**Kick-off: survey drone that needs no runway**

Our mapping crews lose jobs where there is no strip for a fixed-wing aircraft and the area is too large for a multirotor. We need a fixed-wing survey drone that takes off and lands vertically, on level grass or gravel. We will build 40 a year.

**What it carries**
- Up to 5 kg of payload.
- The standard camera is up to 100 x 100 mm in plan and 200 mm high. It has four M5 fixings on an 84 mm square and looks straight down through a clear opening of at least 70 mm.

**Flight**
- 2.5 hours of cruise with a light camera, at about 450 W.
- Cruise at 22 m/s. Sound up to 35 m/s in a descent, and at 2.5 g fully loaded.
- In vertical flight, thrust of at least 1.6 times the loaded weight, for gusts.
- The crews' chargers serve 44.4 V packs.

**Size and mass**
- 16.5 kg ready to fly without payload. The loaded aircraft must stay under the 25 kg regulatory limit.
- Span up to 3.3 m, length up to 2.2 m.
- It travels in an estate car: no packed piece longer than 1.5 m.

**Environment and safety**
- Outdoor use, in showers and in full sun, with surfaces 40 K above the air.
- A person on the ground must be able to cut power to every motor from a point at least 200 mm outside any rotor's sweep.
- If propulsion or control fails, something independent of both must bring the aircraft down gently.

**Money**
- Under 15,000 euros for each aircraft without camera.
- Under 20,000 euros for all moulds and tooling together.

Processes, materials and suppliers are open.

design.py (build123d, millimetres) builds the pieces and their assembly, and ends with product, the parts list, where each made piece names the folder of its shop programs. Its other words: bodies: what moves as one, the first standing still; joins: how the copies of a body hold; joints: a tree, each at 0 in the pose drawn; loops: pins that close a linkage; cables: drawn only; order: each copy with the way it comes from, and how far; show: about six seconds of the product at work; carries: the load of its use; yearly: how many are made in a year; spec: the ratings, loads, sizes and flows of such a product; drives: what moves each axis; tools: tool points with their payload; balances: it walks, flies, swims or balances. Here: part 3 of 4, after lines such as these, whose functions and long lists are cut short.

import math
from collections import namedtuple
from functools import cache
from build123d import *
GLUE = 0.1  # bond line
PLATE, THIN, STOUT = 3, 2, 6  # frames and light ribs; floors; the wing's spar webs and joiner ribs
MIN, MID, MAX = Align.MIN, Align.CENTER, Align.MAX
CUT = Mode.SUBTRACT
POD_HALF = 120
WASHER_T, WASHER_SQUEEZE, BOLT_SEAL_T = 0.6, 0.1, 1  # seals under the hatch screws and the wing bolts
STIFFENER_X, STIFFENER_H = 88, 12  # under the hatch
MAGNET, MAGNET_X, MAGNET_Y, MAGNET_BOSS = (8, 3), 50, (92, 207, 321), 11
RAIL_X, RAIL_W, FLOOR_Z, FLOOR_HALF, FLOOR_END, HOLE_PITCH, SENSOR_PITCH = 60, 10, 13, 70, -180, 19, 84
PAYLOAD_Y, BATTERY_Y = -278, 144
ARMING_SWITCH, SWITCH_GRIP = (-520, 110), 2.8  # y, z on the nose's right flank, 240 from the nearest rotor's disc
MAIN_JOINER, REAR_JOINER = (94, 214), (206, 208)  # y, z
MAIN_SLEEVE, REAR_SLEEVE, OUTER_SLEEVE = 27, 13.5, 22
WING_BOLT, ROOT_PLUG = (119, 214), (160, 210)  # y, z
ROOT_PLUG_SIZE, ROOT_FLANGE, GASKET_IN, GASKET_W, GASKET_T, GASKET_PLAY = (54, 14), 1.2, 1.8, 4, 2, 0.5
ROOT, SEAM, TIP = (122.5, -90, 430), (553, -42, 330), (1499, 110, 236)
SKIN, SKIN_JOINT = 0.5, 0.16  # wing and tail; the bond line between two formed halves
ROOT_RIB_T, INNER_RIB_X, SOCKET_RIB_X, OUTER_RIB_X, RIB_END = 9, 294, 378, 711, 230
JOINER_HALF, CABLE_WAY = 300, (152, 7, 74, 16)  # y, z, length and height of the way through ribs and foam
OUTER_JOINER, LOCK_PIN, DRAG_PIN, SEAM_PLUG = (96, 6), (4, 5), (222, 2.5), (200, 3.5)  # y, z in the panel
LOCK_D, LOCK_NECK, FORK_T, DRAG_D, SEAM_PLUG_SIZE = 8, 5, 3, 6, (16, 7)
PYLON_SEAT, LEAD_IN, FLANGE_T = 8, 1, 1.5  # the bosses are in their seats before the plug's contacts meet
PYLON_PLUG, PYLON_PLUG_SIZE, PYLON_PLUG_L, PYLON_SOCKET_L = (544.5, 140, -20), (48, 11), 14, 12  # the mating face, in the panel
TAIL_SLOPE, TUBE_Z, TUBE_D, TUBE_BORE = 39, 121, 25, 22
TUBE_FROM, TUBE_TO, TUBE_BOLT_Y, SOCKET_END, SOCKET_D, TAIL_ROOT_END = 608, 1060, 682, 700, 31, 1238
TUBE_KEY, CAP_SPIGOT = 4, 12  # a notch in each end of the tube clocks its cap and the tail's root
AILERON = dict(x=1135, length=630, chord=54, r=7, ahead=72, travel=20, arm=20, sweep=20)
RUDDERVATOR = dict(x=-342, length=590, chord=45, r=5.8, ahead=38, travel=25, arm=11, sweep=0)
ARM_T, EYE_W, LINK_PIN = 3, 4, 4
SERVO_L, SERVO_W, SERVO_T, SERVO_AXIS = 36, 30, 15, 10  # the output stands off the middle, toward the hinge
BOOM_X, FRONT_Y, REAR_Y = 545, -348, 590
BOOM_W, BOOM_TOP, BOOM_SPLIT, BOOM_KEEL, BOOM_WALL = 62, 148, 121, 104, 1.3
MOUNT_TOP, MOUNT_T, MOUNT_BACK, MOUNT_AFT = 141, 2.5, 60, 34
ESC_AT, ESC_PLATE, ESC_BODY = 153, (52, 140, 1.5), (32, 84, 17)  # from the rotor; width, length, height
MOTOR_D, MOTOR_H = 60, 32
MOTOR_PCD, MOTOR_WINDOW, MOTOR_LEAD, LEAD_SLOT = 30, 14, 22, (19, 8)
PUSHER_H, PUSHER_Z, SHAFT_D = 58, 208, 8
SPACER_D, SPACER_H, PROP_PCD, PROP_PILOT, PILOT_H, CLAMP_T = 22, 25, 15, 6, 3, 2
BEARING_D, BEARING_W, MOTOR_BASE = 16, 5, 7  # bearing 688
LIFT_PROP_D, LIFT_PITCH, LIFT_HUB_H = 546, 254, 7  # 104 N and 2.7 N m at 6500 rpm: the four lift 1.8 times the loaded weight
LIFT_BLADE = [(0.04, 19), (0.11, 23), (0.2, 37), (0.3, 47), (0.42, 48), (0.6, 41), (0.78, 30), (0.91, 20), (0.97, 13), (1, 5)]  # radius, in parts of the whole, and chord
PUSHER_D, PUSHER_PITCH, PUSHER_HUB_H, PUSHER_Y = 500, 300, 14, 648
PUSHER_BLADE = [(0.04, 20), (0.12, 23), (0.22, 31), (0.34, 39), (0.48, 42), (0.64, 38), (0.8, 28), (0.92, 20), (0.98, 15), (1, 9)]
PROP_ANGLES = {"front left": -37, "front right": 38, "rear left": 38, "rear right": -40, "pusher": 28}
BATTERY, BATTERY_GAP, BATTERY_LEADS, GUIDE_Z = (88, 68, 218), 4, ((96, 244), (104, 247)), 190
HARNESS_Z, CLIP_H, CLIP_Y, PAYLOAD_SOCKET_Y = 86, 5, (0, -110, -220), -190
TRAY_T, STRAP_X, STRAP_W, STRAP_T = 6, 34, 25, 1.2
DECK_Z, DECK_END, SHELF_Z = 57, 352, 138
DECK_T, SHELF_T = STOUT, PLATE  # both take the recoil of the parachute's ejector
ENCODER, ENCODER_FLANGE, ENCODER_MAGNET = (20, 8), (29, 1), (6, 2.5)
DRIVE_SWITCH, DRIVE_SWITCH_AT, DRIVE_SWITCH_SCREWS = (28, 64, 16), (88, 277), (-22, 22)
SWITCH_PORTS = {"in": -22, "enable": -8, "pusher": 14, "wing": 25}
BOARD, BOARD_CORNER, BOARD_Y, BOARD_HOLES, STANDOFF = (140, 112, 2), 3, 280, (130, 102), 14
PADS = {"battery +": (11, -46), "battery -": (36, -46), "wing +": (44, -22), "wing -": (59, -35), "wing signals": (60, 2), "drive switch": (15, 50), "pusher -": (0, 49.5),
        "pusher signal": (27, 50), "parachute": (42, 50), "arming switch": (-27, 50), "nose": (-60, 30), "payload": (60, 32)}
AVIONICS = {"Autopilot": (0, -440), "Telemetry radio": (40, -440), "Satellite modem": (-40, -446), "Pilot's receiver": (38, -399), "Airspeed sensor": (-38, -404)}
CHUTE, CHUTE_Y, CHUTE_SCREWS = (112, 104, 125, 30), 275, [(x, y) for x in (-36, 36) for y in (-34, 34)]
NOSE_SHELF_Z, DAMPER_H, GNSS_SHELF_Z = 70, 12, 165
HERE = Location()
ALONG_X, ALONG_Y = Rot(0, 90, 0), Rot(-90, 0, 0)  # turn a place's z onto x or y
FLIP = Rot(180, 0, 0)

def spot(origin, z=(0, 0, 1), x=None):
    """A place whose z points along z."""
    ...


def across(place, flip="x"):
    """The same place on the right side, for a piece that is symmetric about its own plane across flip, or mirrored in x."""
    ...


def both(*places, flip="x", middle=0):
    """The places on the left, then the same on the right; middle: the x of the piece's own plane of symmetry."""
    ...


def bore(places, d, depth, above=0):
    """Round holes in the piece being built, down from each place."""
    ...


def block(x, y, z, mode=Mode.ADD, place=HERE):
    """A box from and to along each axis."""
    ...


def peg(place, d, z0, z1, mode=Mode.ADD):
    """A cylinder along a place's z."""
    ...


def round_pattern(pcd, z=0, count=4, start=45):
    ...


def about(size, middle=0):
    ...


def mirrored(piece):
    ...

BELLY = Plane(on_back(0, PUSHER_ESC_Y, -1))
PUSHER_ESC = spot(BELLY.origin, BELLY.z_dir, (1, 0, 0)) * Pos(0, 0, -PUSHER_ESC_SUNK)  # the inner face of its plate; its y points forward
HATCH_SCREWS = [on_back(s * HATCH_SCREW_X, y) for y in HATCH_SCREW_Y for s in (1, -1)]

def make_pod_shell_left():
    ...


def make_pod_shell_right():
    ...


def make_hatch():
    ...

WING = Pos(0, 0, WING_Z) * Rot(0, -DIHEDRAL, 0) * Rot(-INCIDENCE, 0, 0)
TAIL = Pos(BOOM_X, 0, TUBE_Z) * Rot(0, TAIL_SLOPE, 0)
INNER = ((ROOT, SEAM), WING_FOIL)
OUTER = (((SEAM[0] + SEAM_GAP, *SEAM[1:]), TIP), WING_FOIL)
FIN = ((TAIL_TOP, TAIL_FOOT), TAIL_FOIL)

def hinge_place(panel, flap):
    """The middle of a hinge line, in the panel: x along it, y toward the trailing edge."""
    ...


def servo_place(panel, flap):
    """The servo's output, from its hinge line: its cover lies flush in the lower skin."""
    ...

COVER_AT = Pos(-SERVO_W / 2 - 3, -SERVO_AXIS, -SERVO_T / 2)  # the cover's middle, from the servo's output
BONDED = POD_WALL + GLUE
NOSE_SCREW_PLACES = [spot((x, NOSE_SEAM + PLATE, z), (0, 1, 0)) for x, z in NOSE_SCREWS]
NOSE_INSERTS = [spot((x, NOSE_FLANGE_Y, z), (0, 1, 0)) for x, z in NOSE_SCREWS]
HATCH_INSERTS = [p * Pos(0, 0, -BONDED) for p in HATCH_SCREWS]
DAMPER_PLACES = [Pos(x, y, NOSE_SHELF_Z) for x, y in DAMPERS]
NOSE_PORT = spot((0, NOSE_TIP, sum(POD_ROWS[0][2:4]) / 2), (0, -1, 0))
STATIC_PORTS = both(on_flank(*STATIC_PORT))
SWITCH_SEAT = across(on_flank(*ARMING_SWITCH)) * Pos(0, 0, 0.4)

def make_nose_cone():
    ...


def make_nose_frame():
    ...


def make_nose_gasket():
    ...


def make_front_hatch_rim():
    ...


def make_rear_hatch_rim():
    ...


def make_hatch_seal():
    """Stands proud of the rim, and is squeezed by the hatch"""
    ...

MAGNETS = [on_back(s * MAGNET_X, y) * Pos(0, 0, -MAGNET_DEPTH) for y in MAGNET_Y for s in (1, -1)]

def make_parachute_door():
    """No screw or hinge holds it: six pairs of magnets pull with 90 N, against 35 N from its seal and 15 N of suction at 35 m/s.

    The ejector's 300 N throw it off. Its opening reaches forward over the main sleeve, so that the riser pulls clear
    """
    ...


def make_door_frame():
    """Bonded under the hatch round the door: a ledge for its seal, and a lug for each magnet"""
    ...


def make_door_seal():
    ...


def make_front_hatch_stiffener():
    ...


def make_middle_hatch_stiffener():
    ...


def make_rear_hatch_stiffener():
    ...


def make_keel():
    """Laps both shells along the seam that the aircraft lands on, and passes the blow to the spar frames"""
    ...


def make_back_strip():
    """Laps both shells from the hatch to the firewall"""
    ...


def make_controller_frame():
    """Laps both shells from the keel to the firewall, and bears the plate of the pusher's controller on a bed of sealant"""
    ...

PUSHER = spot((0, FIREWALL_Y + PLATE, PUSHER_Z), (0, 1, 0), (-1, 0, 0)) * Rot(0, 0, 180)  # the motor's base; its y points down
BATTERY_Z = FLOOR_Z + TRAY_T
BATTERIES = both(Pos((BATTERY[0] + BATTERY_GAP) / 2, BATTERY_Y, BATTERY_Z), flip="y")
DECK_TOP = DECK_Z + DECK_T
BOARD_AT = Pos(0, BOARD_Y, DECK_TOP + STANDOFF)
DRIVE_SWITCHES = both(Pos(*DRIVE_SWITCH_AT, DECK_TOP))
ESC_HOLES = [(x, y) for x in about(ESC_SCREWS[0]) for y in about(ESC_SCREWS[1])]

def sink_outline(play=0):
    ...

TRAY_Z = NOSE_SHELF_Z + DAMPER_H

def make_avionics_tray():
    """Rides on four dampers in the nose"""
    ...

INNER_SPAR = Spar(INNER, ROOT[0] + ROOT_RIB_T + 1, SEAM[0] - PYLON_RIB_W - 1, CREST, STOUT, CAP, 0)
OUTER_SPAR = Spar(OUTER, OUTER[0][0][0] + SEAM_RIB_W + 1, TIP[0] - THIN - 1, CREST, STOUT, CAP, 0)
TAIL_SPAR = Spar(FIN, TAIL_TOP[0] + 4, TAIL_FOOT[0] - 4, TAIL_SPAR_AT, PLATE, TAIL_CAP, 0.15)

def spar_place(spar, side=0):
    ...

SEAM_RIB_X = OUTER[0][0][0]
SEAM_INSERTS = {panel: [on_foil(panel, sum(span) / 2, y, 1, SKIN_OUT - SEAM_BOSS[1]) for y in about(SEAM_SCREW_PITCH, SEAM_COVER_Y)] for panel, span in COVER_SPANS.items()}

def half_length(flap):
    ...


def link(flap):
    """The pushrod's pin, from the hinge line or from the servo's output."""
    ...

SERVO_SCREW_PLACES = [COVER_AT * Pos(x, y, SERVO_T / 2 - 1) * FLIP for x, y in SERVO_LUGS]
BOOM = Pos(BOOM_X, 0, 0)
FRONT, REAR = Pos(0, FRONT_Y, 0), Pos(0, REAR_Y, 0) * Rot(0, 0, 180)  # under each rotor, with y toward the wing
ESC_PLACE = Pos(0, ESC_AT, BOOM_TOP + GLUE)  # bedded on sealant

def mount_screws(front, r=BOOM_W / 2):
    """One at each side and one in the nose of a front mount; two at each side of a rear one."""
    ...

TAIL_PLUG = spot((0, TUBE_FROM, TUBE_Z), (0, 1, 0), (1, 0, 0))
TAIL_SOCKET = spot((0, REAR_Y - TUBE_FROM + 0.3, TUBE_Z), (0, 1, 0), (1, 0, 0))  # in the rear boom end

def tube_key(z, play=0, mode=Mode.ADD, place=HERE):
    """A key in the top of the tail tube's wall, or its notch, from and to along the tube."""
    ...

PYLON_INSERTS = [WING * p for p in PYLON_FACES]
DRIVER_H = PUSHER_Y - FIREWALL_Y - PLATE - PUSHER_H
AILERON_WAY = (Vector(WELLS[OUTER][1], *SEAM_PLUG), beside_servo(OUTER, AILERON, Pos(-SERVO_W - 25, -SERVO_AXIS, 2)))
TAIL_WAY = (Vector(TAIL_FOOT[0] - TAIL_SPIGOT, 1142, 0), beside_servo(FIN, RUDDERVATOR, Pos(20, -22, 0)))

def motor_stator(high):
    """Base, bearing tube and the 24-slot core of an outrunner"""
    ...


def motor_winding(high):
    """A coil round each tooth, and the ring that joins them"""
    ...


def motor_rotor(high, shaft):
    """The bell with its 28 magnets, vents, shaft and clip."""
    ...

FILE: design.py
def make_lift_rotor():
    with BuildPart() as part:
        add(motor_rotor(MOTOR_H, 5))
        bore(round_pattern(PROP_PCD, MOTOR_H), 3, 8)
    return part.part


def make_pusher_stator():
    return motor_stator(PUSHER_H)


def make_pusher_winding():
    return motor_winding(PUSHER_H)


PUSHER_THREAD = (PUSHER_H + DRIVER_H + PUSHER_HUB_H - 2, PUSHER_H + DRIVER_H + PUSHER_HUB_H + 13)


def make_pusher_rotor():
    with BuildPart() as part:
        add(motor_rotor(PUSHER_H, DRIVER_H + PUSHER_HUB_H))
        peg(HERE, SHAFT_D, *PUSHER_THREAD)
    return part.part


def ring(outside, inside, length):
    with BuildPart() as part:
        peg(HERE, outside, 0, length)
        peg(HERE, inside, 0, length, CUT)
    return part.part


def make_motor_bearing():
    with BuildPart() as part:
        add(ring(BEARING_D, SHAFT_D, BEARING_W))
        for z in (0, BEARING_W - 0.4):  # the seals lie back from the rings
            add(ring(BEARING_D - 2.4, 10.6, 0.4).moved(Pos(0, 0, z)), mode=CUT)
    return part.part


def propeller(d, pitch, blade, hub_d, hub_h, steepest):
    """Two twisted blades on a hub; it lifts along z when it turns anticlockwise about z."""
    sections = []
    for share, chord in blade:
        r = share * d / 2
        angle = min(math.degrees(math.atan(pitch / (2 * math.pi * r))), steepest * min(share / 0.2, 1) ** 1.5)
        thick = max(0.075 * chord, 0.8) + (hub_h - 3.5) * max(1 - share / 0.3, 0)
        at = Pos(r, 0, hub_h / 2) * Rot(angle, 0, 0)
        point = lambda u, side: (at * Pos(0, (0.42 - u) * chord, side * thick * 1.3 * math.sqrt(u) * (1 - u) + 0.12 * chord * u * (1 - u) * min(share / 0.3, 1))).position
        sections.append(Face(Wire([Edge.make_spline([point(u, side) for u in (0, 0.04, 0.16, 0.36, 0.64, 1)], parameters=list(range(6))) for side in (1, -1)])))
    with BuildPart() as part:
        one = loft(sections)
        add(one.moved(Rot(0, 0, 180)))
        peg(HERE, hub_d, 0, hub_h)
    return part.part


@cache
def make_lift_propeller_ccw():
    with BuildPart() as part:
        add(propeller(LIFT_PROP_D, LIFT_PITCH, LIFT_BLADE, 30, LIFT_HUB_H, 26))
        bore(round_pattern(PROP_PCD, LIFT_HUB_H), 3.2, LIFT_HUB_H)
        peg(HERE, PROP_PILOT, 0, LIFT_HUB_H, CUT)
    return part.part


def make_lift_propeller_cw():
    return mirrored(make_lift_propeller_ccw())


def make_pusher_propeller():
    """It turns anticlockwise as seen from behind, so that its drag tightens the nut."""
    with BuildPart() as part:
        add(mirrored(propeller(PUSHER_D, PUSHER_PITCH, PUSHER_BLADE, 32, PUSHER_HUB_H, 34)))
        peg(HERE, SHAFT_D + 0.05, 0, PUSHER_HUB_H, CUT)
    return part.part


def make_speed_controller():
    with BuildPart() as part:
        with BuildSketch():
            RectangleRounded(*ESC_BODY[:2], 3)
        extrude(amount=-ESC_BODY[2])
        extrude(sink_outline(), 3)
        for x in (-10, -6, 6, 10):  # between the fins
            block(about(2, x), about(60), (1.5, 4), CUT)
        bore([Pos(x, y, 0) for x, y in ESC_HOLES], 3, 8)
    return part.part


def make_servo_case():
    """A flat wing servo with two lugs"""
    with BuildPart() as part:
        block(about(SERVO_W), about(SERVO_L), (0, SERVO_T), place=COVER_AT)
        block(about(16), about(50), about(2, SERVO_T / 2), place=COVER_AT)
        bore(SERVO_SCREW_PLACES, 2.4, 2)
        peg(ALONG_X, 6.05, -10, 0, CUT)
        peg(ALONG_X, 8.05, -10.05, -7.95, CUT)
    return part.part


def servo_arm(length):
    with BuildPart() as part:
        with BuildSketch(Plane.YZ):
            SlotCenterPoint((0, -length / 2), (0, -length), 8)
        extrude(amount=ARM_T / 2, both=True)
        peg(ALONG_X, 6, -10, 0)  # the output shaft, with its collar
        peg(ALONG_X, 8, -10, -8)
        peg(Pos(0, 0, -length) * ALONG_X, 3, -ARM_T, ARM_T, CUT)
    return part.part


def pushrod(panel, flap):
    """From eye to eye along y, with the eyes' axes along x"""
    length = servo_place(panel, flap).position.length
    with BuildPart() as part:
        peg(ALONG_Y, 3, -length, 0)
        for y, way in ((0, -1), (-length, 1)):
            peg(Pos(0, y, 0) * ALONG_Y, EYE_W - 0.1, *sorted((0, way * 8)))
            peg(Pos(0, y, 0) * ALONG_X, 8, *about(EYE_W))
            peg(Pos(0, y, 0) * ALONG_X, LINK_PIN + 0.05, -EYE_W, EYE_W, CUT)
    return part.part


def make_aileron_pushrod():
    return pushrod(OUTER, AILERON)


def make_ruddervator_pushrod():
    return pushrod(FIN, RUDDERVATOR)


def hex_socket(af, z, depth):
    with BuildSketch(Plane.XY.offset(z)) as socket:
        RegularPolygon(af / 2, 6, major_radius=False)
    extrude(socket.sketch, -depth, mode=CUT)


def make_link_screw():
    with BuildPart() as part:
        peg(HERE, 3, -ARM_T, 0)
        peg(HERE, LINK_PIN, 0, EYE_W + 0.2)
        peg(HERE, 6.5, EYE_W + 0.2, EYE_W + 2.2)
        hex_socket(2, EYE_W + 2.2, 1.5)
    return part.part


def make_hatch_screw():
    with BuildPart() as part:
        peg(HERE, 15, 0, 1.3)
        chamfer(part.edges().filter_by(GeomType.CIRCLE).sort_by(Axis.Z)[-1], 0.7)
        peg(HERE, 4, -9, 0)
        block(about(10), about(1.4), (0.5, 2), CUT)
    return part.part


def make_anchor_nut():
    """Its wide foot is bonded inside the wing, where no spanner reaches"""
    with BuildPart() as part:
        with BuildSketch():
            SlotOverall(26, 13, rotation=90)
        extrude(amount=1.2)
        peg(HERE, 8, 0, 7)
        peg(HERE, 5, 0, 7, CUT)
    return part.part


def make_grommet():
    """Guards a motor's three leads in the slot of its mount"""
    with BuildPart() as part:
        for grow, high, mode in ((-0.1, MOUNT_T - GLUE, Mode.ADD), (3, -1.2, Mode.ADD), (-2.8, 5, CUT)):
            with BuildSketch():
                SlotOverall(LEAD_SLOT[0] + grow, LEAD_SLOT[1] + grow)
            extrude(amount=high, both=mode is CUT, mode=mode)
    return part.part


def make_cable_clip():
    with BuildPart() as part:
        block(about(14), about(14), (0, 1.4))
        peg(Pos(0, 0, CLIP_H) * ALONG_X, 8, -4, 4)
        peg(Pos(0, 0, CLIP_H) * ALONG_X, 5.4, -4, 4, CUT)
    return part.part


def disc(d, thickness):
    with BuildPart() as part:
        peg(HERE, d, 0, thickness)
    return part.part


def cap_screw(d, length):
    """ISO 4762"""
    head, key = {3: (5.5, 2.5), 4: (7, 3), 5: (8.5, 4)}[d]
    with BuildPart() as part:
        peg(HERE, head, 0, d)
        peg(HERE, d, -length, 0)
        hex_socket(key, d, 0.55 * d)
    return part.part


def dome_screw(d, length):
    """ISO 7380 button heads, and the pan head of the 2.2 tapping screw."""
    head, high, key = {2.2: (4.2, 1.8, 1.3), 3: (5.7, 1.65, 2), 4: (7.6, 2.2, 2.5)}[d]
    with BuildPart() as part:
        with BuildSketch(Plane.XZ):
            with BuildLine():
                Polyline((0.22 * head, high), (0, high), (0, -length), (d / 2, -length), (d / 2, 0), (head / 2, 0), (head / 2, 0.15 * high))
                RadiusArc((head / 2, 0.15 * high), (0.22 * head, high), -0.55 * head)
            make_face()
        revolve(axis=Axis.Z)
        hex_socket(key, high, 0.6 * high)
    return part.part


def hexagon(af, bore_d, high):
    """Nuts, standoffs and pillars."""
    with BuildPart() as part:
        with BuildSketch():
            RegularPolygon(af / 2, 6, major_radius=False)
            Circle(bore_d / 2, mode=CUT)
        extrude(amount=high)
    return part.part


def insert(d, length):
    with BuildPart() as part:
        peg(HERE, d + 1, -length, 0)
        peg(HERE, d, -length, 0, CUT)
    return part.part


def dowel(d, length):
    with BuildPart() as part:
        peg(HERE, d, 0, length)
        chamfer(part.edges().filter_by(GeomType.CIRCLE), 0.3)
    return part.part


def joiner(d, bore_d, length):
    """A carbon tube with a lead-in at each end."""
    with BuildPart() as part:
        peg(HERE, d, 0, length)
        chamfer(part.edges().filter_by(GeomType.CIRCLE), (d - bore_d) / 4)
        peg(HERE, bore_d, 0, length, CUT)
    return part.part


def sleeve(outside, bore_d, length, plug=0):
    """A joiner's sleeve, with a lead-in at each mouth; plug: how thick the far end is closed."""
    with BuildPart() as part:
        peg(HERE, outside, 0, length + plug)
        peg(HERE, bore_d, 0, length, CUT)
        mouths = part.edges().filter_by(GeomType.CIRCLE).group_by(SortBy.RADIUS)[0].sort_by(Axis.Z)
        chamfer(mouths[:1] if plug else mouths, 0.3)
    return part.part


def make_tail_tube():
    """Its cross hole and both notches are cut in one jig."""
    length = TUBE_TO - TUBE_FROM
    with BuildPart() as part:
        add(ring(TUBE_D, TUBE_BORE, length - THIN).moved(Pos(0, 0, THIN)))
        peg(Pos(0, 0, TUBE_BOLT_Y - TUBE_FROM) * ALONG_X, 4.2, -TUBE_D, TUBE_D, CUT)
        for z in ((THIN, THIN + TUBE_KEY), (length - TUBE_KEY, length)):
            tube_key(z, GLUE, CUT)
    return part.part

CONTACTS = {ROOT_PLUG_SIZE: ((-18, 18), 7), PYLON_PLUG_SIZE: ((-18.5, -10.5, 10.5, 18.5), 5.5), SEAM_PLUG_SIZE: ((-4.8, 4.8), 2.5)}


def connector(size, length, pins, flange, flange_t=FLANGE_T):
    """One half of a keyed plug, from its mating face back along z. pins: how far the contacts stand out, or sink in. flange: where that begins."""
    places, d = CONTACTS[size]
    with BuildPart() as part:
        with BuildSketch():
            SlotOverall(*size)
        extrude(amount=length)
        with BuildSketch(Plane.XY.offset(flange)):
            SlotOverall(size[0] + 3, size[1] + 3)
        extrude(amount=flange_t)
        for x, across_pin in (*((x, d) for x in places), (0, round(0.6 * d, 1))):
            peg(Pos(x, 0, 0), across_pin + 0.1 * (pins < 0), *sorted((0, -pins)), Mode.ADD if pins > 0 else CUT)
    return part.part


def case(wide, long, high, corner=3):
    """A bought unit in its housing"""
    with BuildPart() as part:
        Box(wide, long, high, align=(MID, MID, MIN))
        fillet(part.edges().filter_by(Axis.Z), corner)
        chamfer(part.edges().group_by(Axis.Z)[-1], corner / 3)
    return part.part


BATTERY_PLUG = 29


def make_battery():
    """A lithium-ion pack that stands on end"""
    with BuildPart() as part:
        add(case(*BATTERY, 5))
        block(about(22, BATTERY_PLUG), about(11), (BATTERY[2] - 1, BATTERY[2] + 3))  # anti-spark socket
    return part.part


def make_parachute():
    """The canopy in its open-topped case, over the ejector's spring; it ends just under the door's rib"""
    with BuildPart() as part:
        with BuildSketch():
            RectangleRounded(*CHUTE[:2], CHUTE[3])
        extrude(amount=CHUTE[2])
        chamfer(part.edges().group_by(Axis.Z)[-1], 2)
        bore([Pos(x, y, 8) for x, y in CHUTE_SCREWS], 4, 8)
    return part.part


def make_drive_switch():
    """Cuts the main rail to one side's controllers"""
    with BuildPart() as part:
        add(case(*DRIVE_SWITCH))
        for port, y in SWITCH_PORTS.items():
            peg(Pos(0, y, DRIVE_SWITCH[2]), 6 if port == "enable" else 10, -1, 2)
        bore([Pos(0, y, 7) for y in DRIVE_SWITCH_SCREWS], 3, 7)
    return part.part


def make_pusher_encoder():
    """Reads the magnet on the shaft's end through the firewall's window, and closes it; the motor's screws hold its flange"""
    with BuildPart() as part:
        with BuildSketch():
            RectangleRounded(ENCODER_FLANGE[0], ENCODER_FLANGE[0], 4)
        extrude(amount=ENCODER_FLANGE[1])
        peg(HERE, ENCODER[0], 0, ENCODER[1])
        bore(round_pattern(MOTOR_PCD, ENCODER_FLANGE[1]), 4.3, ENCODER_FLANGE[1])
    return part.part


def make_autopilot():
    with BuildPart() as part:
        add(case(46, 84, 14))
        add(case(38, 38, 18).moved(Pos(0, 12, 13)))  # the damped sensor block
    return part.part


def make_antenna():
    with BuildPart() as part:
        peg(HERE, 52, 0, 16)
        fillet(part.edges().filter_by(GeomType.CIRCLE).sort_by(Axis.Z)[-1], 6)
    return part.part


def make_damper():
    with BuildPart() as part:
        peg(HERE, 8.5, -THIN - 1.5, -THIN)
        peg(HERE, 6, -THIN, DAMPER_H + THIN)
        peg(HERE, 12, 0, DAMPER_H)
        peg(HERE, 8.5, DAMPER_H + THIN, DAMPER_H + THIN + 1.5)
    return part.part


def strap(long, z0, z1):
    """A closed webbing loop round a pack."""
    with BuildPart() as part:
        block(about(STRAP_W), about(long + 2 * STRAP_T), (z0 - STRAP_T, z1 + STRAP_T))
        fillet(part.edges().filter_by(Axis.X), STRAP_T)
        block(about(STRAP_W), about(long), (z0, z1), CUT)
        block(about(STRAP_W + 4), about(14), (z1 + 0.2, z1 + 4))  # buckle
    return part.part


def make_arming_switch():
    with BuildPart() as part:
        block(about(6), about(0.6), (-19, -14))
        peg(HERE, 9.5, -14, -SWITCH_GRIP)
        peg(HERE, 7, -SWITCH_GRIP, 3)
        peg(HERE, 4, 3, 8)
    return part.part


# ---------------------------------------------------------------- where the copies stand: the left side first, then the right

SIDES = ("left", "right")
KITS = [(WING * hinge_place(OUTER, AILERON), OUTER, AILERON), (TAIL * hinge_place(FIN, RUDDERVATOR), FIN, RUDDERVATOR)]
HINGES = [hinge for hinge, *_ in KITS]
SERVOS = [hinge * servo_place(panel, flap) for hinge, panel, flap in KITS]
ARMS = [hinge * Pos(servo_place(panel, flap).position) * Rot(flap["sweep"], 0, 0) for hinge, panel, flap in KITS]
LINKS = [(hinge * link(flap) * Pos(0, 0, ARM_T / 2), arm * Pos(ARM_T / 2, 0, -flap["arm"]) * ALONG_X) for (hinge, _, flap), arm in zip(KITS, ARMS)]
RODS = [spot((aft * Pos(0, 0, EYE_W / 2 + 0.1)).position, Plane(aft).z_dir.cross(aft.position - fore.position), Plane(aft).z_dir) for aft, fore in LINKS]
ENDS = [BOOM * FRONT, BOOM * REAR]
ROTOR_NAMES = ["front left", "rear left", "front right", "rear right"]
MOTORS = both(*(end * Pos(0, 0, MOUNT_TOP) for end in ENDS))
BELLS = [Pos(motor.position) * Rot(0, 0, PROP_ANGLES[name]) for motor, name in zip(MOTORS, ROTOR_NAMES)]
HUBS = [bell * Pos(0, 0, MOTOR_H + SPACER_H) for bell in BELLS]
CLAMPS = [hub * Pos(0, 0, LIFT_HUB_H) for hub in HUBS]
PUSHER_HUB = Pos(0, PUSHER_Y + PUSHER_HUB_H, PUSHER_Z) * Rot(0, PROP_ANGLES["pusher"], 0) * Rot(90, 0, 0)
PUSHER_NUT = PUSHER * Pos(0, 0, PUSHER_H + DRIVER_H + PUSHER_HUB_H)
ROOT_SOCKET, ROOT_SOCKET_L, ROOT_PLUG_L, SEAM_PLUG_L = spot((POD_HALF - ROOT_FLANGE - GLUE, *ROOT_PLUG), (-1, 0, 0), (0, 1, 0)), 15, 15, 10
on_wall = lambda y: spot((POD_HALF - BONDED, y, HARNESS_Z), (-1, 0, 0), (0, 1, 0))
PAYLOAD_SOCKET, CLIPS = on_wall(PAYLOAD_SOCKET_Y), [*map(on_wall, CLIP_Y[:2]), *(across(on_wall(y)) for y in CLIP_Y)]
ANTENNA = Pos(0, -440, GNSS_SHELF_Z)
CHUTE_Z = SHELF_Z + SHELF_T
SKIN_UP, SKIN_DOWN = Pos(0, 0, SKIN_JOINT / 2), Pos(0, 0, -SKIN_JOINT / 2)
ENCODER_AT = PUSHER * Pos(0, 0, -PLATE) * FLIP
PORT_L = 20
HATCH_HEADS = [p * Pos(0, 0, WASHER_T - WASHER_SQUEEZE) for p in HATCH_SCREWS]
JOINER_END = OUTER_RIB_X + STOUT + 1


def bearing_seats(motor, high):
    return [motor * Pos(0, 0, z) for z in (3, high - 10 - BEARING_W)]


def motor_screws(motor, plate):
    return [motor * p * FLIP for p in round_pattern(MOTOR_PCD, -plate)]


def on_tray(name):
    return Pos(*AVIONICS[name], TRAY_Z + THIN)


# ---------------------------------------------------------------- cables

def cable(d, colour, *corners):
    """A cable that runs straight between the corners and rounds each of them."""
    p = [c.position if isinstance(c, Location) else Vector(c) for c in corners]
    ways = [(b - a).normalized() for a, b in zip(p, p[1:])]
    room = [(b - a).length / (1.02 if k in (0, len(p) - 2) else 2.04) for k, (a, b) in enumerate(zip(p, p[1:]))]
    through = [(p[0], ways[0])]
    for k in range(1, len(p) - 1):
        reach = min(max(3.6 * d * math.tan(math.radians(ways[k - 1].get_angle(ways[k]) / 2)), 10), room[k - 1], room[k])
        through += [(p[k] - ways[k - 1] * reach, ways[k - 1]), (p[k] + ways[k] * reach, ways[k])]
    through.append((p[-1], ways[-1]))
    kept = [t for t, after in zip(through, through[1:]) if (t[0] - after[0]).length > 1.5 or t is through[0]] + through[-1:]
    return {"d": d, "finish": f"{colour} rubber", "through": [["airframe", [round(v, 2) for v in at], [round(v, 4) for v in way]] for at, way in kept]}


def cores(colours, *corners, d=1.2):
    """The cores of a flat lead, side by side."""
    p = [c.position if isinstance(c, Location) else Vector(c) for c in corners]
    return [cable(d, colour, *(q + Vector(1, 1, 1) * 0.72 * d * (k - (len(colours) - 1) / 2) for q in p)) for k, colour in enumerate(colours)]


THREE_CORE, TWO_CORE, PHASES = ("orange", "red", "brown"), ("white", "black"), (-5.2, 0, 5.2)


def other_side(lead):
    return {**lead, "through": [[body, [-at[0], *at[1:]], [-way[0], *way[1:]]] for body, at, way in lead["through"]]}


def down_to(pad, z):
    """The last two corners of a lead that comes down on the power board from the height z."""
    p = (BOARD_AT * Pos(*PADS[pad], BOARD[2])).position
    return (p.X, p.Y, z), p


def down_to_switch(port, z, side=0):
    """The same for a port of the left (0) or right (1) drive switch."""
    p = (DRIVE_SWITCHES[side] * Pos(0, SWITCH_PORTS[port], DRIVE_SWITCH[2] + 2)).position
    return (p.X, p.Y, z), p


def side_cables():
    """The left side's leads: battery to board, board to drive switch and wing root, and on to the controllers, motors and servos."""
    top, out = BATTERY_Z + BATTERY[2] + 3, []
    for (pad, colour, dx, z), (x, y) in zip((("battery +", "red", -5, 125), ("battery -", "black", 5, 118)), BATTERY_LEADS):
        plug = BATTERIES[0].position.X + BATTERY_PLUG + dx
        out.append(cable(6, colour, (plug, BATTERY_Y, top), (plug, BATTERY_Y, 260), (x, y, 260), (x, y, z), *down_to(pad, z)))
    for (over, end), colour, dy, turn in ((down_to("wing -", 112), "black", 16, 0), (down_to_switch("wing", 104), "red", 0, 55), (down_to("wing signals", 97), "grey", -16, 0)):
        y, z = ROOT_PLUG[0] + dy, over[2]
        out.append(cable(6, colour, (108, y, ROOT_PLUG[1] - ROOT_PLUG_SIZE[1] / 2), (108, y, 185), (99, y, z), (99, over[1] - turn, z), over, end))
    out += [cable(6, "red", *down_to("wing +", 106)[::-1], *down_to_switch("in", 106)), *cores(TWO_CORE, *down_to("drive switch", 112)[::-1], *down_to_switch("enable", 112))]
    way_z = CABLE_WAY[1]
    from_root = lambda y0, y: [(ROOT_SOCKET.position.X + ROOT_PLUG_L, y0, ROOT_PLUG[1]), (170, y0, ROOT_PLUG[1]), WING * Pos(270, y, way_z)]
    to_socket = lambda y0, y: [*from_root(y0, y), WING * Pos(PYLON_PLUG[0], y, way_z), WING * Pos(PYLON_PLUG[0], y, PYLON_PLUG[2] + PYLON_SOCKET_L)]
    under_plug = lambda y: (WING * Pos(PYLON_PLUG[0], y, PYLON_PLUG[2] - PYLON_PLUG_L)).position
    from_plug = lambda y, z: [under_plug(y), (under_plug(y).X, under_plug(y).Y, z)]
    lead_z, near, far = BOOM_TOP - 13, ESC_AT + ESC_BODY[1] / 2, ESC_AT - ESC_BODY[1] / 2
    for end, leads in zip(ENDS, ([("red", 138, 121, 128, 8), ("black", 144, 127, 122, -8), (None, 150, 133, 116, 0)],
                                 [("red", 173, 159, 129, 8), ("black", 166, 153, 123, -8), (None, 160, 147, 117, 0)])):
        for colour, y0, y, z, dx in leads:
            for way in (to_socket(y0, y), [*from_plug(y, z), end * Pos(0, 350, z), end * Pos(dx, 250, lead_z), end * Pos(dx, near, lead_z)]):
                out += [cable(5, colour, *way)] if colour else cores(TWO_CORE, *way)
        for dx in PHASES:
            out.append(cable(5, "yellow", *(end * Pos(dx, y, z) for y, z in ((far, lead_z), (96, lead_z), (62, 121), (MOTOR_LEAD, 121), (MOTOR_LEAD, MOUNT_TOP)))))
    out += cores(THREE_CORE, *to_socket(155, 141))
    out += cores(THREE_CORE, *from_plug(141, 112), (BOOM_X, 400, 112), (BOOM_X, 500, 114), (BOOM_X, 570, 114), (BOOM_X, 588, TUBE_Z), ENDS[1] * TAIL_SOCKET * Pos(0, 0, SEAM_PLUG_L))
    out += cores(THREE_CORE, BOOM * TAIL_PLUG * Pos(0, 0, SEAM_PLUG_L), (BOOM_X, 635, TUBE_Z), (BOOM_X, 660, 114), (BOOM_X, 720, 114), (BOOM_X, 980, TUBE_Z), (BOOM_X, 1142, TUBE_Z),
                     *(TAIL * Pos(p) for p in TAIL_WAY), SERVOS[1] * Pos(-3, -22, 0))
    out += cores(THREE_CORE, *from_root(181, 178), WING * Pos(500, 180, way_z), WING * Pos(520, *SEAM_PLUG), WING * Pos(SEAM[0] - SEAM_PLUG_L, *SEAM_PLUG))
    out += cores(THREE_CORE, WING * Pos(SEAM_RIB_X + SEAM_PLUG_L, *SEAM_PLUG), *(WING * Pos(p) for p in AILERON_WAY), SERVOS[0] * Pos(-SERVO_W - 3, -SERVO_AXIS, 2))
    return out


def pod_cables():
    """The pusher, the nose, the payload, the parachute's trigger and the arming switch."""
    out, tray, wall = [], TRAY_Z + THIN, POD_HALF - BONDED - CLIP_H
    to_controller = lambda x, y: [PUSHER_ESC * Pos(x, y, z) for z in (-52, -ESC_BODY[2])]
    out += [cable(5, "red", *down_to_switch("pusher", 128, 1)[::-1], (-40, 360, 128), *to_controller(-9, 36)), cable(5, "black", *down_to("pusher -", 108)[::-1], *to_controller(0, 36)),
            *cores(TWO_CORE, *down_to("pusher signal", 100)[::-1], *to_controller(9, 36)),
            cable(3, "grey", *(ENCODER_AT * Pos(0, 0, ENCODER[1] + z) for z in (0, 45)), *to_controller(0, -20))]
    for x in PHASES:
        out.append(cable(5, "yellow", *(PUSHER_ESC * Pos(x, 5 - ESC_BODY[1] / 2, -ESC_BODY[2] - z) for z in (0, 22)), PUSHER * Pos(x, MOTOR_LEAD, -34), PUSHER * Pos(x, MOTOR_LEAD, 0)))
    from_nose = [on_tray("Autopilot") * Pos(0, 42, 7), (0, -374, tray + 7), (-100, -362, HARNESS_Z), (-wall, -260, HARNESS_Z)]
    for pad, s, start in (("nose", -1, from_nose), ("payload", 1, [PAYLOAD_SOCKET * Pos(12, 0, CLIP_H)])):
        over, end = down_to(pad, 118)
        along = [(s * x, y, HARNESS_Z) for x, y in ((wall, 18), (100, 58), (100, over[1] - 40))]
        out.append(cable(5, "grey", *start, *along, (s * 100, over[1] - 5, 118), over, end))
    out.append(cable(3, "beige", (0, CHUTE_Y - CHUTE[1] / 2, 250), (0, MAIN_JOINER[0], 250), (0, MAIN_JOINER[0], MAIN_JOINER[1] + MAIN_SLEEVE / 2)))
    back = CHUTE_Y + CHUTE[1] / 2
    out += cores(TWO_CORE, (20, back, 170), (20, back + 14, 170), (20, back + 14, 128), *down_to("parachute", 110))
    beside = HARNESS_Z + 7
    out += cores(("red", "black"), SWITCH_SEAT * Pos(0, 0, -19), SWITCH_SEAT * Pos(0, 0, -30), (-58, -470, 108), (-58, -385, 104), (-99, -358, beside), (-wall, -260, beside), (-wall, 18, beside),
                 (-100, 58, beside - 1), (-100, 228, beside - 1), (-108, 260, beside), (-108, 330, 100), *down_to("arming switch", 100))
    for name, x, y, high in (("Telemetry radio", 10, -34, 13), ("Satellite modem", -10, -34, 14), ("Pilot's receiver", 14, -18, 8), ("Airspeed sensor", -14, -18, 10)):
        start, end = on_tray("Autopilot") * Pos(x, y, 0), on_tray(name)
        out += cores(THREE_CORE, start * Pos(0, 0, 14), start * Pos(0, 0, 40), end * Pos(0, 0, 40), end * Pos(0, 0, high))
    out += cores(THREE_CORE, ANTENNA * Pos(0, 26, 5), ANTENNA * Pos(0, 46, 5), ANTENNA * Pos(0, 46, -28), ANTENNA * Pos(0, 12, -28), on_tray("Autopilot") * Pos(0, 12, 31))
    sensor = on_tray("Airspeed sensor") * Pos(-6, 5, 0)
    out.append(cable(2, "white", NOSE_PORT * Pos(0, 0, -PORT_L), NOSE_PORT * Pos(0, 0, -60), sensor * Pos(0, 0, 58), sensor * Pos(0, 0, 10)))  # airspeed tube
    for port, nipple in zip(STATIC_PORTS, (Pos(7, 6, 0), Pos(-7, -6, 0))):  # static tubes
        over = on_tray("Airspeed sensor") * nipple
        out.append(cable(2, "white", port * Pos(0, 0, -PORT_L), port * Pos(0, 0, -38), over * Pos(0, 0, 63), over * Pos(0, 0, 10)))
    return out


# ---------------------------------------------------------------- joins and order of assembly

def nth(name, k, count):
    """The k-th set of count copies, k from 0."""
    return [f"{name}-{k * count + i + 1}" for i in range(count)]


def joined(how, one, *others):
    return [[one, other, how] for other in others]


def put(copies, way=None, travel=40, **more):
    step = {"put": [copies] if isinstance(copies, str) else list(copies), **more}
    return step if way is None else {**step, "from": [round(v, 6) for v in way], "travel": travel}


def group(name, *steps):
    return {"group": name, "steps": list(steps)}


def fastened(names, places, travel=15):
    """Screws or inserts, each along its own axis; those that point the same way go in one step."""
    ways = {}
    for name, place in zip(names, places, strict=True):
        ways.setdefault(tuple(round(v, 6) + 0 for v in Plane(place).z_dir), []).append(name)
    return [put(copies, way, travel) for way, copies in ways.items()]


def axes_of(place, side=0):
    """The three axes of a place on the left, as they point on that side."""
    plane = Plane(place)
    return [Vector(v.X * (1 - 2 * side), v.Y, v.Z) for v in (plane.x_dir, plane.y_dir, plane.z_dir)]


def sided(places, side):
    return [across(p) if side else p for p in places]


UP, AFT, LEFT = Vector(0, 0, 1), Vector(0, 1, 0), Vector(1, 0, 0)
SURFACES = ("Aileron", "Ruddervator")
# Spars, caps, ribs, tubes, sleeves and the pod's frames are bonded with rigid epoxy, and the shells with methacrylate. Only the nylon rims and strips on the pod's shells take a flexible adhesive, on a thicker line
# All sleeves, in pod and wings, are bonded while they sit on one pair of gauge bars, which sets their pitch; skins and shells are held in the nests that they were trimmed in
# The leads are drawn in with their connectors: in the wing through the cable way, to the well under the seam cover. They have no steps of their own
joins, order, bodies, joints, loops, drives = [], [], {"airframe": []}, [], [], []


def control_surface(kit, side, frame, skins):
    """Adds a surface's joins, joints and drive. Gives the steps that build it aside, and those that hang it and link it up."""
    k, kind, (hinge, _, flap) = kit + 2 * side, SURFACES[kit], KITS[kit]
    name = f"{SIDES[side]} {kind.lower()}"
    halves, horn_copy, rod, web = nth(f"{kind} half", side, 2), f"{kind} horn-{side + 1}", f"{kind} pushrod-{side + 1}", f"{kind} web-{side + 1}"
    lugs, pins, dowels, links = nth("Hinge lug", k, 4), nth("Hinge pin", k, 2), nth("Horn pin", k, 2), nth("Link screw, thread lock", k, 2)
    servo, arm = f"Servo-{k + 1}", f"{kind} servo arm-{side + 1}"
    (x, y, _), down = axes_of(hinge, side), -axes_of(SERVOS[kit], side)[2]
    joins.extend(joined("glue", horn_copy, *halves, *dowels) + joined("glue", web, *lugs, *skins) + joined("glue", frame, skins[1]) + [[*pair, "glue"] for pair in zip(pins, halves)])
    bodies.update({name: [*halves, horn_copy, *pins, *dowels, links[0]], f"{name} arm": [arm, links[1]], f"{name} rod": [rod]})
    at = lambda place: list(sided([place], side)[0].position)
    eyes = [at(pin * Pos(0, 0, EYE_W / 2)) for pin in LINKS[kit]]
    joints.extend([{"name": name, "type": "hinge", "on": "airframe", "moves": name, "at": at(hinge), "axis": list(x), "range": [-flap["travel"], flap["travel"]]},
                   {"name": f"{name} arm", "type": "hinge", "on": "airframe", "moves": f"{name} arm", "at": at(ARMS[kit]), "axis": list(x)},
                   {"name": f"{name} rod", "type": "hinge", "on": name, "moves": f"{name} rod", "at": eyes[0], "axis": list(x)}])
    loops.append({"between": [f"{name} rod", f"{name} arm"], "at": eyes[1], "axis": list(x)})
    drives.append({"joint": name, "by": [servo, arm], "rated": 0.8, "peak": 1.5, "speed": 400})
    aside = group(name, put(horn_copy), put(dowels, x, 50), put(lugs[0], -x, 25), put(lugs[2], x, 25), put(halves[0], -x, 25), put(halves[1], x, 25),
                  put(lugs[1], -x, 10), put(lugs[3], x, 10), put(pins[0], -x, 25), put(pins[1], x, 25))
    linked = group(f"{name} servo", put([servo, arm]), put(rod, x, 10), put(links[1], x, 10))
    return [aside, linked], [put("@" + name, y, 70), put(f"@{name} servo", down, 30), put(nth("Servo screw", k, 2), down, 20), put(links[0], x, 10),
                             put(f"Servo cover-{k + 1}", down, 25), put(nth("Cover screw", k, 4), down, 12)]


def seam_cover_steps(panel, side, rib):
    """Adds the joins of a seam cover's inserts. Gives the steps that set these in their rib, and those that screw the cover on."""
    kind = "Inner" if panel is INNER else "Outer"
    inserts, screws = (nth(f"{kind} cover {part}", side, 2) for part in ("insert", "screw"))
    places = sided([WING * p for p in SEAM_INSERTS[panel]], side)
    joins.extend(joined("press", rib, *inserts))
    return fastened(inserts, places), [put(f"{kind} seam cover {SIDES[side]}-1", axes_of(WING, side)[2], 15), *fastened(screws, places)]


def inner_wing(side):
    """Gives the steps that build it, and those that close its seam cover once the boom is bolted on."""
    n, hand, (x, y, z), out = side + 1, SIDES[side], axes_of(WING, side), LEFT * (1 - 2 * side)
    skins, caps, foam = [f"Inner {s} skin {hand}-1" for s in ("top", "bottom")], nth("Inner spar cap", side, 2), f"Inner wing foam {hand}-1"
    web, root, rib, socket_rib, end, tube = f"Inner spar web-{n}", f"Root rib-{n}", f"Inner rib-{n}", f"Socket rib-{n}", f"Pylon rib {hand}-1", f"Torque tube-{n}"
    main, rear, outer = (f"{s} sleeve-{n}" for s in ("Main wing", "Rear wing", "Outer"))
    along, (inserts, cover) = axes_of(WING * spar_place(INNER_SPAR), side)[0], seam_cover_steps(INNER, side, end)
    for piece in (root, rib, socket_rib, end, foam):
        joins.extend(joined("glue", piece, *skins, web))
    joins.extend([[*skins, "glue"], *([*pair, "glue"] for pair in zip(caps, skins)), *joined("glue", web, *caps), *joined("glue", main, root, rib), *joined("glue", rear, root, rib), *joined("glue", tube, root, end),
                  *joined("glue", outer, socket_rib, end), *joined("glue", root, f"Wing nut-{n}", f"Root plug-{n}"), *joined("glue", end, f"Seam socket-{n}", f"Pylon socket-{n}"), [f"Latch insert-{n}", end, "press"]])
    return [group(f"{hand} root rib", put(root), put(f"Wing nut-{n}", out, 10)),
            group(f"{hand} pylon rib", put(end), put(f"Latch insert-{n}", z, 25), *inserts, put(f"Seam socket-{n}", path=[list(-x * 38), list(z * 30)])),
            group(f"{hand} inner frame", put(web), put([rib, socket_rib], y, 15), put(f"@{hand} root rib", -along, 15), put(f"@{hand} pylon rib", along, 15),
                  put(tube, -x, 420), put([main, rear], -out, 200), put(outer, x, 200)),
            group(f"{hand} inner wing", put(skins[1]), put(caps[1], z), put(f"@{hand} inner frame", z, 60), put(caps[0], z), put(skins[0], z, 60), put(foam, in_place="poured"),
                  put(f"Root plug-{n}", -out, 25), put(f"Pylon socket-{n}", -z, 25))], cover


def outer_wing(side):
    n, hand, (x, y, z) = side + 1, SIDES[side], axes_of(WING, side)
    skins, caps, foam = [f"Outer {s} skin {hand}-1" for s in ("top", "bottom")], nth("Outer spar cap", side, 2), f"Outer wing foam {hand}-1"
    web, root, rib, tip, frame = f"Outer spar web-{n}", f"Seam rib {hand}-1", f"Outer rib-{n}", f"Tip rib-{n}", f"Aileron servo frame {hand}-1"
    ribs, (inserts, cover) = [f"Aileron {name} rib-{n}" for name in ("inner", "outer")], seam_cover_steps(OUTER, side, root)
    for piece in (root, rib, *ribs, tip, foam):
        joins.extend(joined("glue", piece, *skins, web))
    joins.extend([[*skins, "glue"], *([*pair, "glue"] for pair in zip(caps, skins)), *joined("glue", web, *caps), *joined("glue", f"Outer joiner-{n}", root, rib), *joined("glue", f"Aileron web-{n}", *ribs, foam),
                  *joined("glue", root, f"Lock pin-{n}", f"Drag pin-{n}", f"Seam plug-{n}"), [f"Tip plate-{n}", tip, "glue"]])
    aside, hang = control_surface(0, side, frame, skins)
    return [*aside, group(f"{hand} seam rib", put(root), *inserts, put(f"Lock pin-{n}", x, 45), put(f"Drag pin-{n}", -x, 20), put(f"Seam plug-{n}", path=[list(x * 28), list(z * 30)])),
            group(f"{hand} outer frame", put(web), put([rib, *ribs], y, 15), put(f"@{hand} seam rib", -axes_of(WING * spar_place(OUTER_SPAR), side)[0], 15), put(f"Outer joiner-{n}", -x, 180)),
            group(f"{hand} outer wing", put(skins[1]), put(caps[1], z), put(f"@{hand} outer frame", z, 60), put([tip, frame, f"Aileron web-{n}"], z, 60),
                  put(caps[0], z), put(skins[0], z, 60), put(foam, in_place="poured"), put(f"Tip plate-{n}", x, 20), *cover, *hang)]


def motor_copies(k):
    return [f"Lift stator-{k + 1}", f"Lift winding-{k + 1}", f"Lift rotor-{k + 1}", *nth("Lift motor bearing", k, 2)]


LIFT_PROPELLERS = ["Lift propeller CW-1", "Lift propeller CCW-1", "Lift propeller CCW-2", "Lift propeller CW-2"]


def boom(side):
    n, hand = side + 1, SIDES[side]
    top, bottom, pylon, strips, steps, fitting = f"Boom top-{n}", f"Boom bottom-{n}", f"Pylon {hand}-1", [*nth("Boom side strip", side, 2), f"Boom floor strip-{n}"], [], []
    joins.extend(joined("glue", top, bottom, pylon, *strips[:2]) + joined("glue", bottom, pylon, *strips) + joined("press", pylon, *nth("Pylon insert", side, 2))
                 + [[f"Pylon plug-{n}", pylon, "glue"], [f"Tail socket-{n}", f"Rear boom end-{n}", "glue"]])
    for e, end in enumerate(("Front", "Rear")):
        k, piece, name = e + 2 * side, f"{end} boom end-{n}", ROTOR_NAMES[e + 2 * side]
        screws, inserts = (nth(f"{end} mount {part}", side, 3 + e) for part in ("screw", "insert"))
        places = sided([ENDS[e] * p for p in mount_screws(not e)], side)
        joins.extend(joined("glue", piece, top, bottom) + joined("press", piece, *inserts, *nth("Plate insert", k, 4)) + [[f"Grommet-{k + 1}", f"{end} motor mount-{n}", "glue"]])
        steps += [group(f"{name} boom end", put(piece), put(nth("Plate insert", k, 4), UP, 15), *fastened(inserts, places), *[put(f"Tail socket-{n}", path=[[0, -12, 0], [0, 0, 40]])] * e),
                  group(f"{name} motor", put(motor_copies(k)), put(f"{end} motor mount-{n}", -UP, 10), put([*nth("Motor screw, thread lock", k, 4), f"Grommet-{k + 1}"], -UP, 30)),
                  group(f"{name} controller", put(f"Lift controller-{k + 1}"), put(f"Controller plate-{k + 1}", UP, 10), put(nth("Controller screw", k, 4), UP, 15))]
        fitting += [put(f"@{name} controller", UP, 30), put(nth("Plate screw", k, 4), UP, 15), put(f"@{name} motor", UP, 40), *fastened(screws, places)]
        bodies[f"{name} rotor"] = [f"Lift rotor-{k + 1}", f"Propeller spacer-{k + 1}", LIFT_PROPELLERS[k], f"Propeller clamp-{k + 1}", *nth("Propeller screw, thread lock", k, 4)]
        joints.append({"name": f"{name} rotor", "type": "hinge", "on": "airframe", "moves": f"{name} rotor", "at": list((MOTORS[k] * Pos(0, 0, MOTOR_H / 2)).position), "axis": [0, 0, 1]})
        drives.append({"joint": f"{name} rotor", "by": [f"Lift stator-{k + 1}", f"Lift rotor-{k + 1}"], "rated": 2, "peak": 3.3, "speed": 6500 * 6})  # at 36 and 60 A
    return [*steps, group(f"{hand} pylon", put(pylon), *fastened(nth("Pylon insert", side, 2), sided(PYLON_INSERTS, side), 20), put(f"Pylon plug-{n}", axes_of(WING, side)[2], 45)),
            group(f"{hand} boom bottom", put(bottom), put(strips[2], UP, 20)),
            group(f"{hand} boom", put(top), put(f"@front {hand} boom end", -UP, 50), put(f"@rear {hand} boom end", -UP, 50), put(strips[:2], -UP, 20),
                  put(f"@{hand} boom bottom", -UP, 50), put(f"@{hand} pylon", UP, 60), *fitting)]


def tail_half(side):
    n, hand, (x, y, z) = side + 1, SIDES[side], axes_of(TAIL, side)
    skins, root, spar, frame = [f"Tail {s} skin {hand}-1" for s in ("top", "bottom")], f"Tail root {hand}-1", f"Tail spar-{n}", f"Tail servo frame {hand}-1"
    rib, web, tube, cap, caps, foam = f"Tail top rib-{n}", f"Ruddervator web-{n}", f"Tail tube-{n}", f"Tube cap-{n}", nth("Tail spar cap", side, 2), f"Tail foam {hand}-1"
    for piece in (rib, foam, root, "Tail apex-1"):
        joins.extend(joined("glue", piece, *skins, spar))
    joins.extend([[*skins, "glue"], *([*pair, "glue"] for pair in zip(caps, skins)), *joined("glue", spar, *caps), *joined("glue", web, rib, foam), *joined("glue", tube, root, cap), [cap, f"Tail plug-{n}", "glue"]])
    aside, hang = control_surface(1, side, frame, skins)
    return [*aside, group(f"{hand} tube cap", put(cap), put(f"Tail plug-{n}", AFT, 25)), group(f"{hand} tail frame", put(spar), put(rib, y, 10)),
            group(f"{hand} tail", put(skins[1]), put(caps[1], z, 30), put(f"@{hand} tail frame", z, 30), put([frame, web], z, 30), put(root, z, 30), put(caps[0], z, 30), put(skins[0], z, 30),
                  put(foam, in_place="poured"), put(tube, -AFT, 60), put(f"@{hand} tube cap", -AFT, 20), *hang)]


STIFFENERS = [f"{span} hatch stiffener-{n}" for span in ("Front", "Middle", "Rear") for n in (1, 2)]


def pod():
    shells, frames, rims = ["Pod shell left-1", "Pod shell right-1"], nth("Spar frame", 0, 2), ["Front hatch rim-1", "Rear hatch rim-1"]
    clips = [nth("Cable clip", 0, len(CLIPS))[part] for part in (slice(2), slice(2, None))]
    motor = ["Pusher stator-1", "Pusher winding-1", "Pusher rotor-1", *nth("Pusher bearing", 0, 2)]
    magnets, outward = [nth("Door magnet", k, len(MAGNETS)) for k in (0, 1)], BELLY.z_dir
    for piece in ("Nose frame-1", *frames, "Firewall-1", "Equipment deck-1", "Window frame-1", *rims, "Keel-1", "Controller frame-1", "Back strip-1"):
        joins.extend(joined("glue", piece, *shells))
    for n, shell in enumerate(shells, 1):
        joins.extend(joined("glue", shell, f"Floor rail-{n}", f"Tray rail-{n}", f"Side doubler-{n}", f"Lead guide-{n}", *clips[n - 1]) + [[f"Lead guide-{n}", frames[1], "glue"]]
                     + joined("glue", f"Side doubler-{n}", *frames, "Main pod sleeve-1", "Rear pod sleeve-1", f"Root socket-{n}", f"Root gasket-{n}")
                     + joined("tie", f"Battery strap-{n}", f"Battery-{n}", "Battery tray-1") + joined("press", rims[n - 1], *nth("Hatch insert", n - 1, 4)))
    joins.extend([[*shells, "glue"], *joined("glue", rims[0], rims[1], "Nose frame-1"), *joined("glue", "Hatch seal-1", *rims), ["Equipment deck-1", frames[1], "glue"], ["Payload socket-1", shells[0], "glue"],
                  *joined("glue", "Firewall-1", "Grommet-5", "Vent membrane-1"), ["Camera window-1", "Window frame-1", "glue"], *joined("press", "Window frame-1", *nth("Window insert", 0, 2)),
                  *joined("glue", "Hatch-1", *STIFFENERS, "Door frame-1", *nth("Hatch washer", 0, 8)), *joined("glue", "Keel-1", *frames), *joined("press", "Controller frame-1", *nth("Plate insert", 4, 4)),
                  *joined("glue", "Door frame-1", "Door seal-1", *magnets[1]), *joined("glue", "Parachute door-1", *magnets[0]), *([*pair, "magnet"] for pair in zip(*magnets)),
                  ["Encoder magnet-1", "Pusher rotor-1", "glue"]])
    bodies["pusher"] = ["Pusher rotor-1", "Encoder magnet-1", "Pusher driver-1", "Pusher propeller-1", "Pusher washer-1", "Pusher nut-1"]
    # The pusher turns all round only in flight: its disc reaches 42 below the belly. For landing its controller holds it level by the encoder, at an angle taught when the propeller is fitted
    joints.append({"name": "pusher", "type": "hinge", "on": "airframe", "moves": "pusher", "at": list((PUSHER * Pos(0, 0, PUSHER_H / 2)).position), "axis": [0, 1, 0]})
    drives.append({"joint": "pusher", "by": ["Pusher stator-1", "Pusher rotor-1"], "rated": 1.8, "peak": 2.5, "speed": 7500 * 6})  # at 36 and 50 A
    return [group("deck", put("Equipment deck-1"), put([*nth("Standoff", 0, 4), *nth("Pillar", 0, 4), *nth("Drive switch", 0, 2)], UP, 20),
                  put([*nth("Standoff screw", 0, 4), *nth("Pillar screw", 1, 4), *nth("Drive switch screw", 0, 4)], -UP, 15)),
            *(group(f"doubler {n}", put(f"Side doubler-{n}"), put(f"Root socket-{n}", -way, 30)) for n, way in ((1, LEFT), (2, -LEFT))),
            group("pod frame", put("Keel-1"), put(frames, UP, 20), put("@doubler 1", LEFT, 20), put("@doubler 2", -LEFT, 20), put("@deck", AFT, 10)),
            group("shelf", put("Parachute shelf-1"), put("Parachute-1", UP, 10), put(nth("Parachute screw", 0, 4), -UP, 15)),
            group("pusher motor", put(motor), put("Encoder magnet-1", -AFT, 10), put("Firewall-1", -AFT, 10), put(["Pusher encoder-1", "Grommet-5", "Vent membrane-1"], -AFT, 15),
                  put(nth("Pusher motor screw, thread lock", 0, 4), -AFT, 15)),
            group("controller frame", put("Controller frame-1"), put(nth("Plate insert", 4, 4), outward, 15)),
            group("pusher controller", put("Pusher controller-1"), put("Controller plate-5", outward, 10), put(nth("Controller screw", 4, 4), outward, 15)),
            group("window", put("Window frame-1"), put(["Camera window-1", *nth("Window insert", 0, 2)], UP, 15)),
            group("door frame", put("Door frame-1"), put("Door seal-1", UP, 10), *fastened(magnets[1], MAGNETS)),
            group("hatch", put("Hatch-1"), put(STIFFENERS, -UP, 15), put("@door frame", -UP, 15), *fastened(nth("Hatch washer", 0, 8), HATCH_SCREWS)),
            group("door", put("Parachute door-1"), *fastened(magnets[0], [p * FLIP for p in MAGNETS])),
            *(group(f"hatch rim {n}", put(rims[n]), *fastened(nth("Hatch insert", n, 4), HATCH_INSERTS[4 * n:4 * n + 4])) for n in (0, 1)),
            group("battery tray", put("Battery tray-1"), put(nth("Tray rail", 0, 2), -UP, 15), put(nth("Tray screw", 0, 4), UP, 50)),
            group("payload floor", put("Payload floor-1"), put(nth("Floor rail", 0, 2), -UP, 15), put("@window", -UP, 15), put([*nth("Floor screw", 0, 4), *nth("Window screw", 0, 2)], UP, 15)),
            put(shells[0]), put(["Nose frame-1", "Payload socket-1", *clips[0], "Back strip-1"], -LEFT, 250), put("@pod frame", -LEFT, 250), put("Lead guide-1", -LEFT, 130), put("Lead guide-2", AFT, 10),
            *(put(f"@{name}", path=[[0, 0, 14], [-250, 0, 0]]) for name in ("battery tray", "payload floor")),
            *(put(f"@{name}", -LEFT, 250) for name in ("controller frame", "pusher motor", "hatch rim 0", "hatch rim 1")),
            group("right shell", put(shells[1]), put(clips[1], LEFT, 25)), put("@right shell", -LEFT, 140),
            put(["Main pod sleeve-1", "Rear pod sleeve-1"], LEFT, 250), put("Root gasket-1", LEFT, 10), put("Root gasket-2", -LEFT, 10),
            put("@pusher controller", outward, 30), put(nth("Plate screw", 4, 4), outward, 15),
            put("Hatch seal-1", UP, 30), put("Power board-1", UP, 230), put(nth("Board screw", 0, 4), UP, 230), put("@shelf", UP, 170), put(nth("Pillar screw", 0, 4), UP, 170)]


def nose():
    units = [f"{name}-1" for name in AVIONICS]
    joins.extend(joined("glue", "Avionics tray-1", *units) + joined("snap", "Avionics tray-1", *nth("Damper", 0, 4)) + joined("snap", "Nose cone-1", *nth("Damper", 0, 4))
                 + joined("press", "Nose cone-1", *nth("Nose insert", 0, 4)) + joined("glue", "Nose cone-1", "Positioning antenna-1", "Airspeed port-1", *nth("Static port", 0, 2)))
    outward = Plane(SWITCH_SEAT).z_dir
    return [group("avionics", put("Avionics tray-1"), put(nth("Damper", 0, 4), -UP, 20), put(units, UP, 20)),
            group("nose", put("Nose cone-1"), put("Airspeed port-1", -AFT, 25), *fastened(nth("Static port", 0, 2), STATIC_PORTS, 25), put(nth("Nose insert", 0, 4), AFT, 15),
                  put("Arming switch-1", path=[list(-outward * 20), [0, 160, 0]]), put("Switch nut-1", outward, 12), put("Positioning antenna-1", AFT, 110), put("@avionics", path=[[0, 0, 5], [0, 140, 0]]), put("Nose gasket-1", AFT, 15)),
            put("@nose", -AFT, 30), *(put(nth("Nose screw", k, 2), path=[[0, 45, 0], [s * 50, 0, 0], [0, 0, 230]]) for k, s in enumerate((1, -1)))]


order += pod() + [put(["Main joiner-1", "Rear joiner-1"], LEFT, 430)]
for side, hand in enumerate(SIDES):
    (span, _, normal), (built, cover) = axes_of(WING, side), inner_wing(side)
    order += [*built, *boom(side), *outer_wing(side), *tail_half(side),
              put(f"@{hand} inner wing", LEFT * (1 - 2 * side), 190), *(put(f"{name}-{side + 1}", path=[[75 * (2 * side - 1), 0, 0], [0, 0, 90]]) for name in ("Wing bolt seal", "Wing bolt")),
              put(f"@{hand} boom", -normal, 20), put(nth("Pylon washer", side, 2), normal, 25), put(nth("Pylon bolt", side, 2), normal, 50), *cover,
              put(f"@{hand} outer wing", span, 185), put(f"Wing latch {hand}-1", normal, 35), put(f"Latch screw-{side + 1}", normal, 25)]

order += [group("tail", put("Tail apex-1"), *(put(f"@{hand} tail", axes_of(TAIL * spar_place(TAIL_SPAR), side)[0], 30) for side, hand in enumerate(SIDES))), put("@tail", AFT, 100),
          put("Tail bolt-1", LEFT), put("Tail bolt-2", -LEFT), put("Tail nut-1", -LEFT, 10), put("Tail nut-2", LEFT, 10), *nose(),
          put(nth("Battery", 0, 2), path=[[0, 0, 25], [0, HOLE_PITCH, 0], [0, 0, 250]]), put(nth("Battery strap", 0, 2), in_place="tied"),
          put(nth("Propeller spacer", 0, 4), UP, 10), put(LIFT_PROPELLERS, UP, 10), put(nth("Propeller clamp", 0, 4), UP, 10), put(nth("Propeller screw, thread lock", 0, 16), UP, 45),
          *(put(f"Pusher {name}-1", AFT, 45) for name in ("driver", "propeller", "washer", "nut")), put("@hatch", UP, 40),
          *fastened(nth("Hatch screw", 0, 8), HATCH_SCREWS), put("@door", UP, 20)]


# ---------------------------------------------------------------- the aircraft

if __name__ == "__main__":
    def copies(piece, places):
        return [place * piece for place in places]

    dome3, dome4, tapping, insert3, insert4 = dome_screw(3, 8), dome_screw(4, 8), dome_screw(2.2, 6.5), insert(3, 6), insert(4, 8)
    controller, bearing = make_speed_controller(), make_motor_bearing()
    hinged = lambda places: both(*(hinge * p for hinge, _, flap in KITS for p in places(flap)))
    on_ends = lambda places: both(*(end * p for end in ENDS for p in places))
    on_plates = lambda places: [*on_ends([ESC_PLACE * p for p in places]), *(PUSHER_ESC * p for p in places)]
    halves = lambda kit: both(*(HINGES[kit] * turn * Pos((KITS[kit][2]["length"] - half_length(KITS[kit][2])) / 2, 0, 0) for turn in (Rot(0, 180, 0), HERE)), flip="z")
    caps = lambda panel, spar: both(*(panel * spar_place(spar, s) for s in (1, -1)), flip="y")
    in_wings = lambda places: both(*(WING * p for p in places))
    posts = lambda spots, high: [Pos(x, y, DECK_TOP + high) for x, y in spots] + [Pos(x, y, DECK_Z) * FLIP for x, y in spots]
    assembly = Compound(children=[
        HERE * make_pod_shell_left(),  # Pod shell left-1
        HERE * make_pod_shell_right(),  # Pod shell right-1
        HERE * make_hatch(),  # Hatch-1
        *copies(make_front_hatch_stiffener(), both(HERE, middle=STIFFENER_X)),  # Front hatch stiffener
        *copies(make_middle_hatch_stiffener(), both(HERE, middle=STIFFENER_X)),  # Middle hatch stiffener
        *copies(make_rear_hatch_stiffener(), both(HERE, middle=STIFFENER_X)),  # Rear hatch stiffener
        HERE * make_front_hatch_rim(),  # Front hatch rim-1
        HERE * make_rear_hatch_rim(),  # Rear hatch rim-1
        HERE * make_hatch_seal(),  # Hatch seal-1
        *copies(insert4, HATCH_INSERTS),  # Hatch insert
        *copies(ring(14, 4.2, WASHER_T), [p * Pos(0, 0, -WASHER_SQUEEZE) for p in HATCH_SCREWS]),  # Hatch washer
        *copies(make_hatch_screw(), HATCH_HEADS),  # Hatch screw
        HERE * make_door_frame(),  # Door frame-1
        HERE * make_door_seal(),  # Door seal-1
        HERE * make_parachute_door(),  # Parachute door-1
        *copies(disc(*MAGNET), [*MAGNETS, *(p * FLIP for p in MAGNETS)]),  # Door magnet
        HERE * make_keel(),  # Keel-1
        HERE * make_back_strip(),  # Back strip-1
        HERE * make_controller_frame(),  # Controller frame-1
        HERE * make_nose_cone(),  # Nose cone-1
        NOSE_PORT * FLIP * ring(2, 1.2, PORT_L),  # Airspeed port-1
        *copies(ring(2, 1.2, PORT_L), [p * FLIP for p in STATIC_PORTS]),  # Static port
        HERE * make_nose_gasket(),  # Nose gasket-1
        HERE * make_nose_frame(),  # Nose frame-1
        *copies(insert4, NOSE_INSERTS),  # Nose insert
        *copies(cap_screw(4, 12), NOSE_SCREW_PLACES),  # Nose screw
        HERE * make_avionics_tray(),  # Avionics tray-1
        *copies(make_damper(), DAMPER_PLACES),  # Damper
        on_tray("Autopilot") * make_autopilot(),  # Autopilot-1
        on_tray("Telemetry radio") * case(28, 57, 13),  # Telemetry radio-1
        on_tray("Satellite modem") * case(28, 45, 14),  # Satellite modem-1
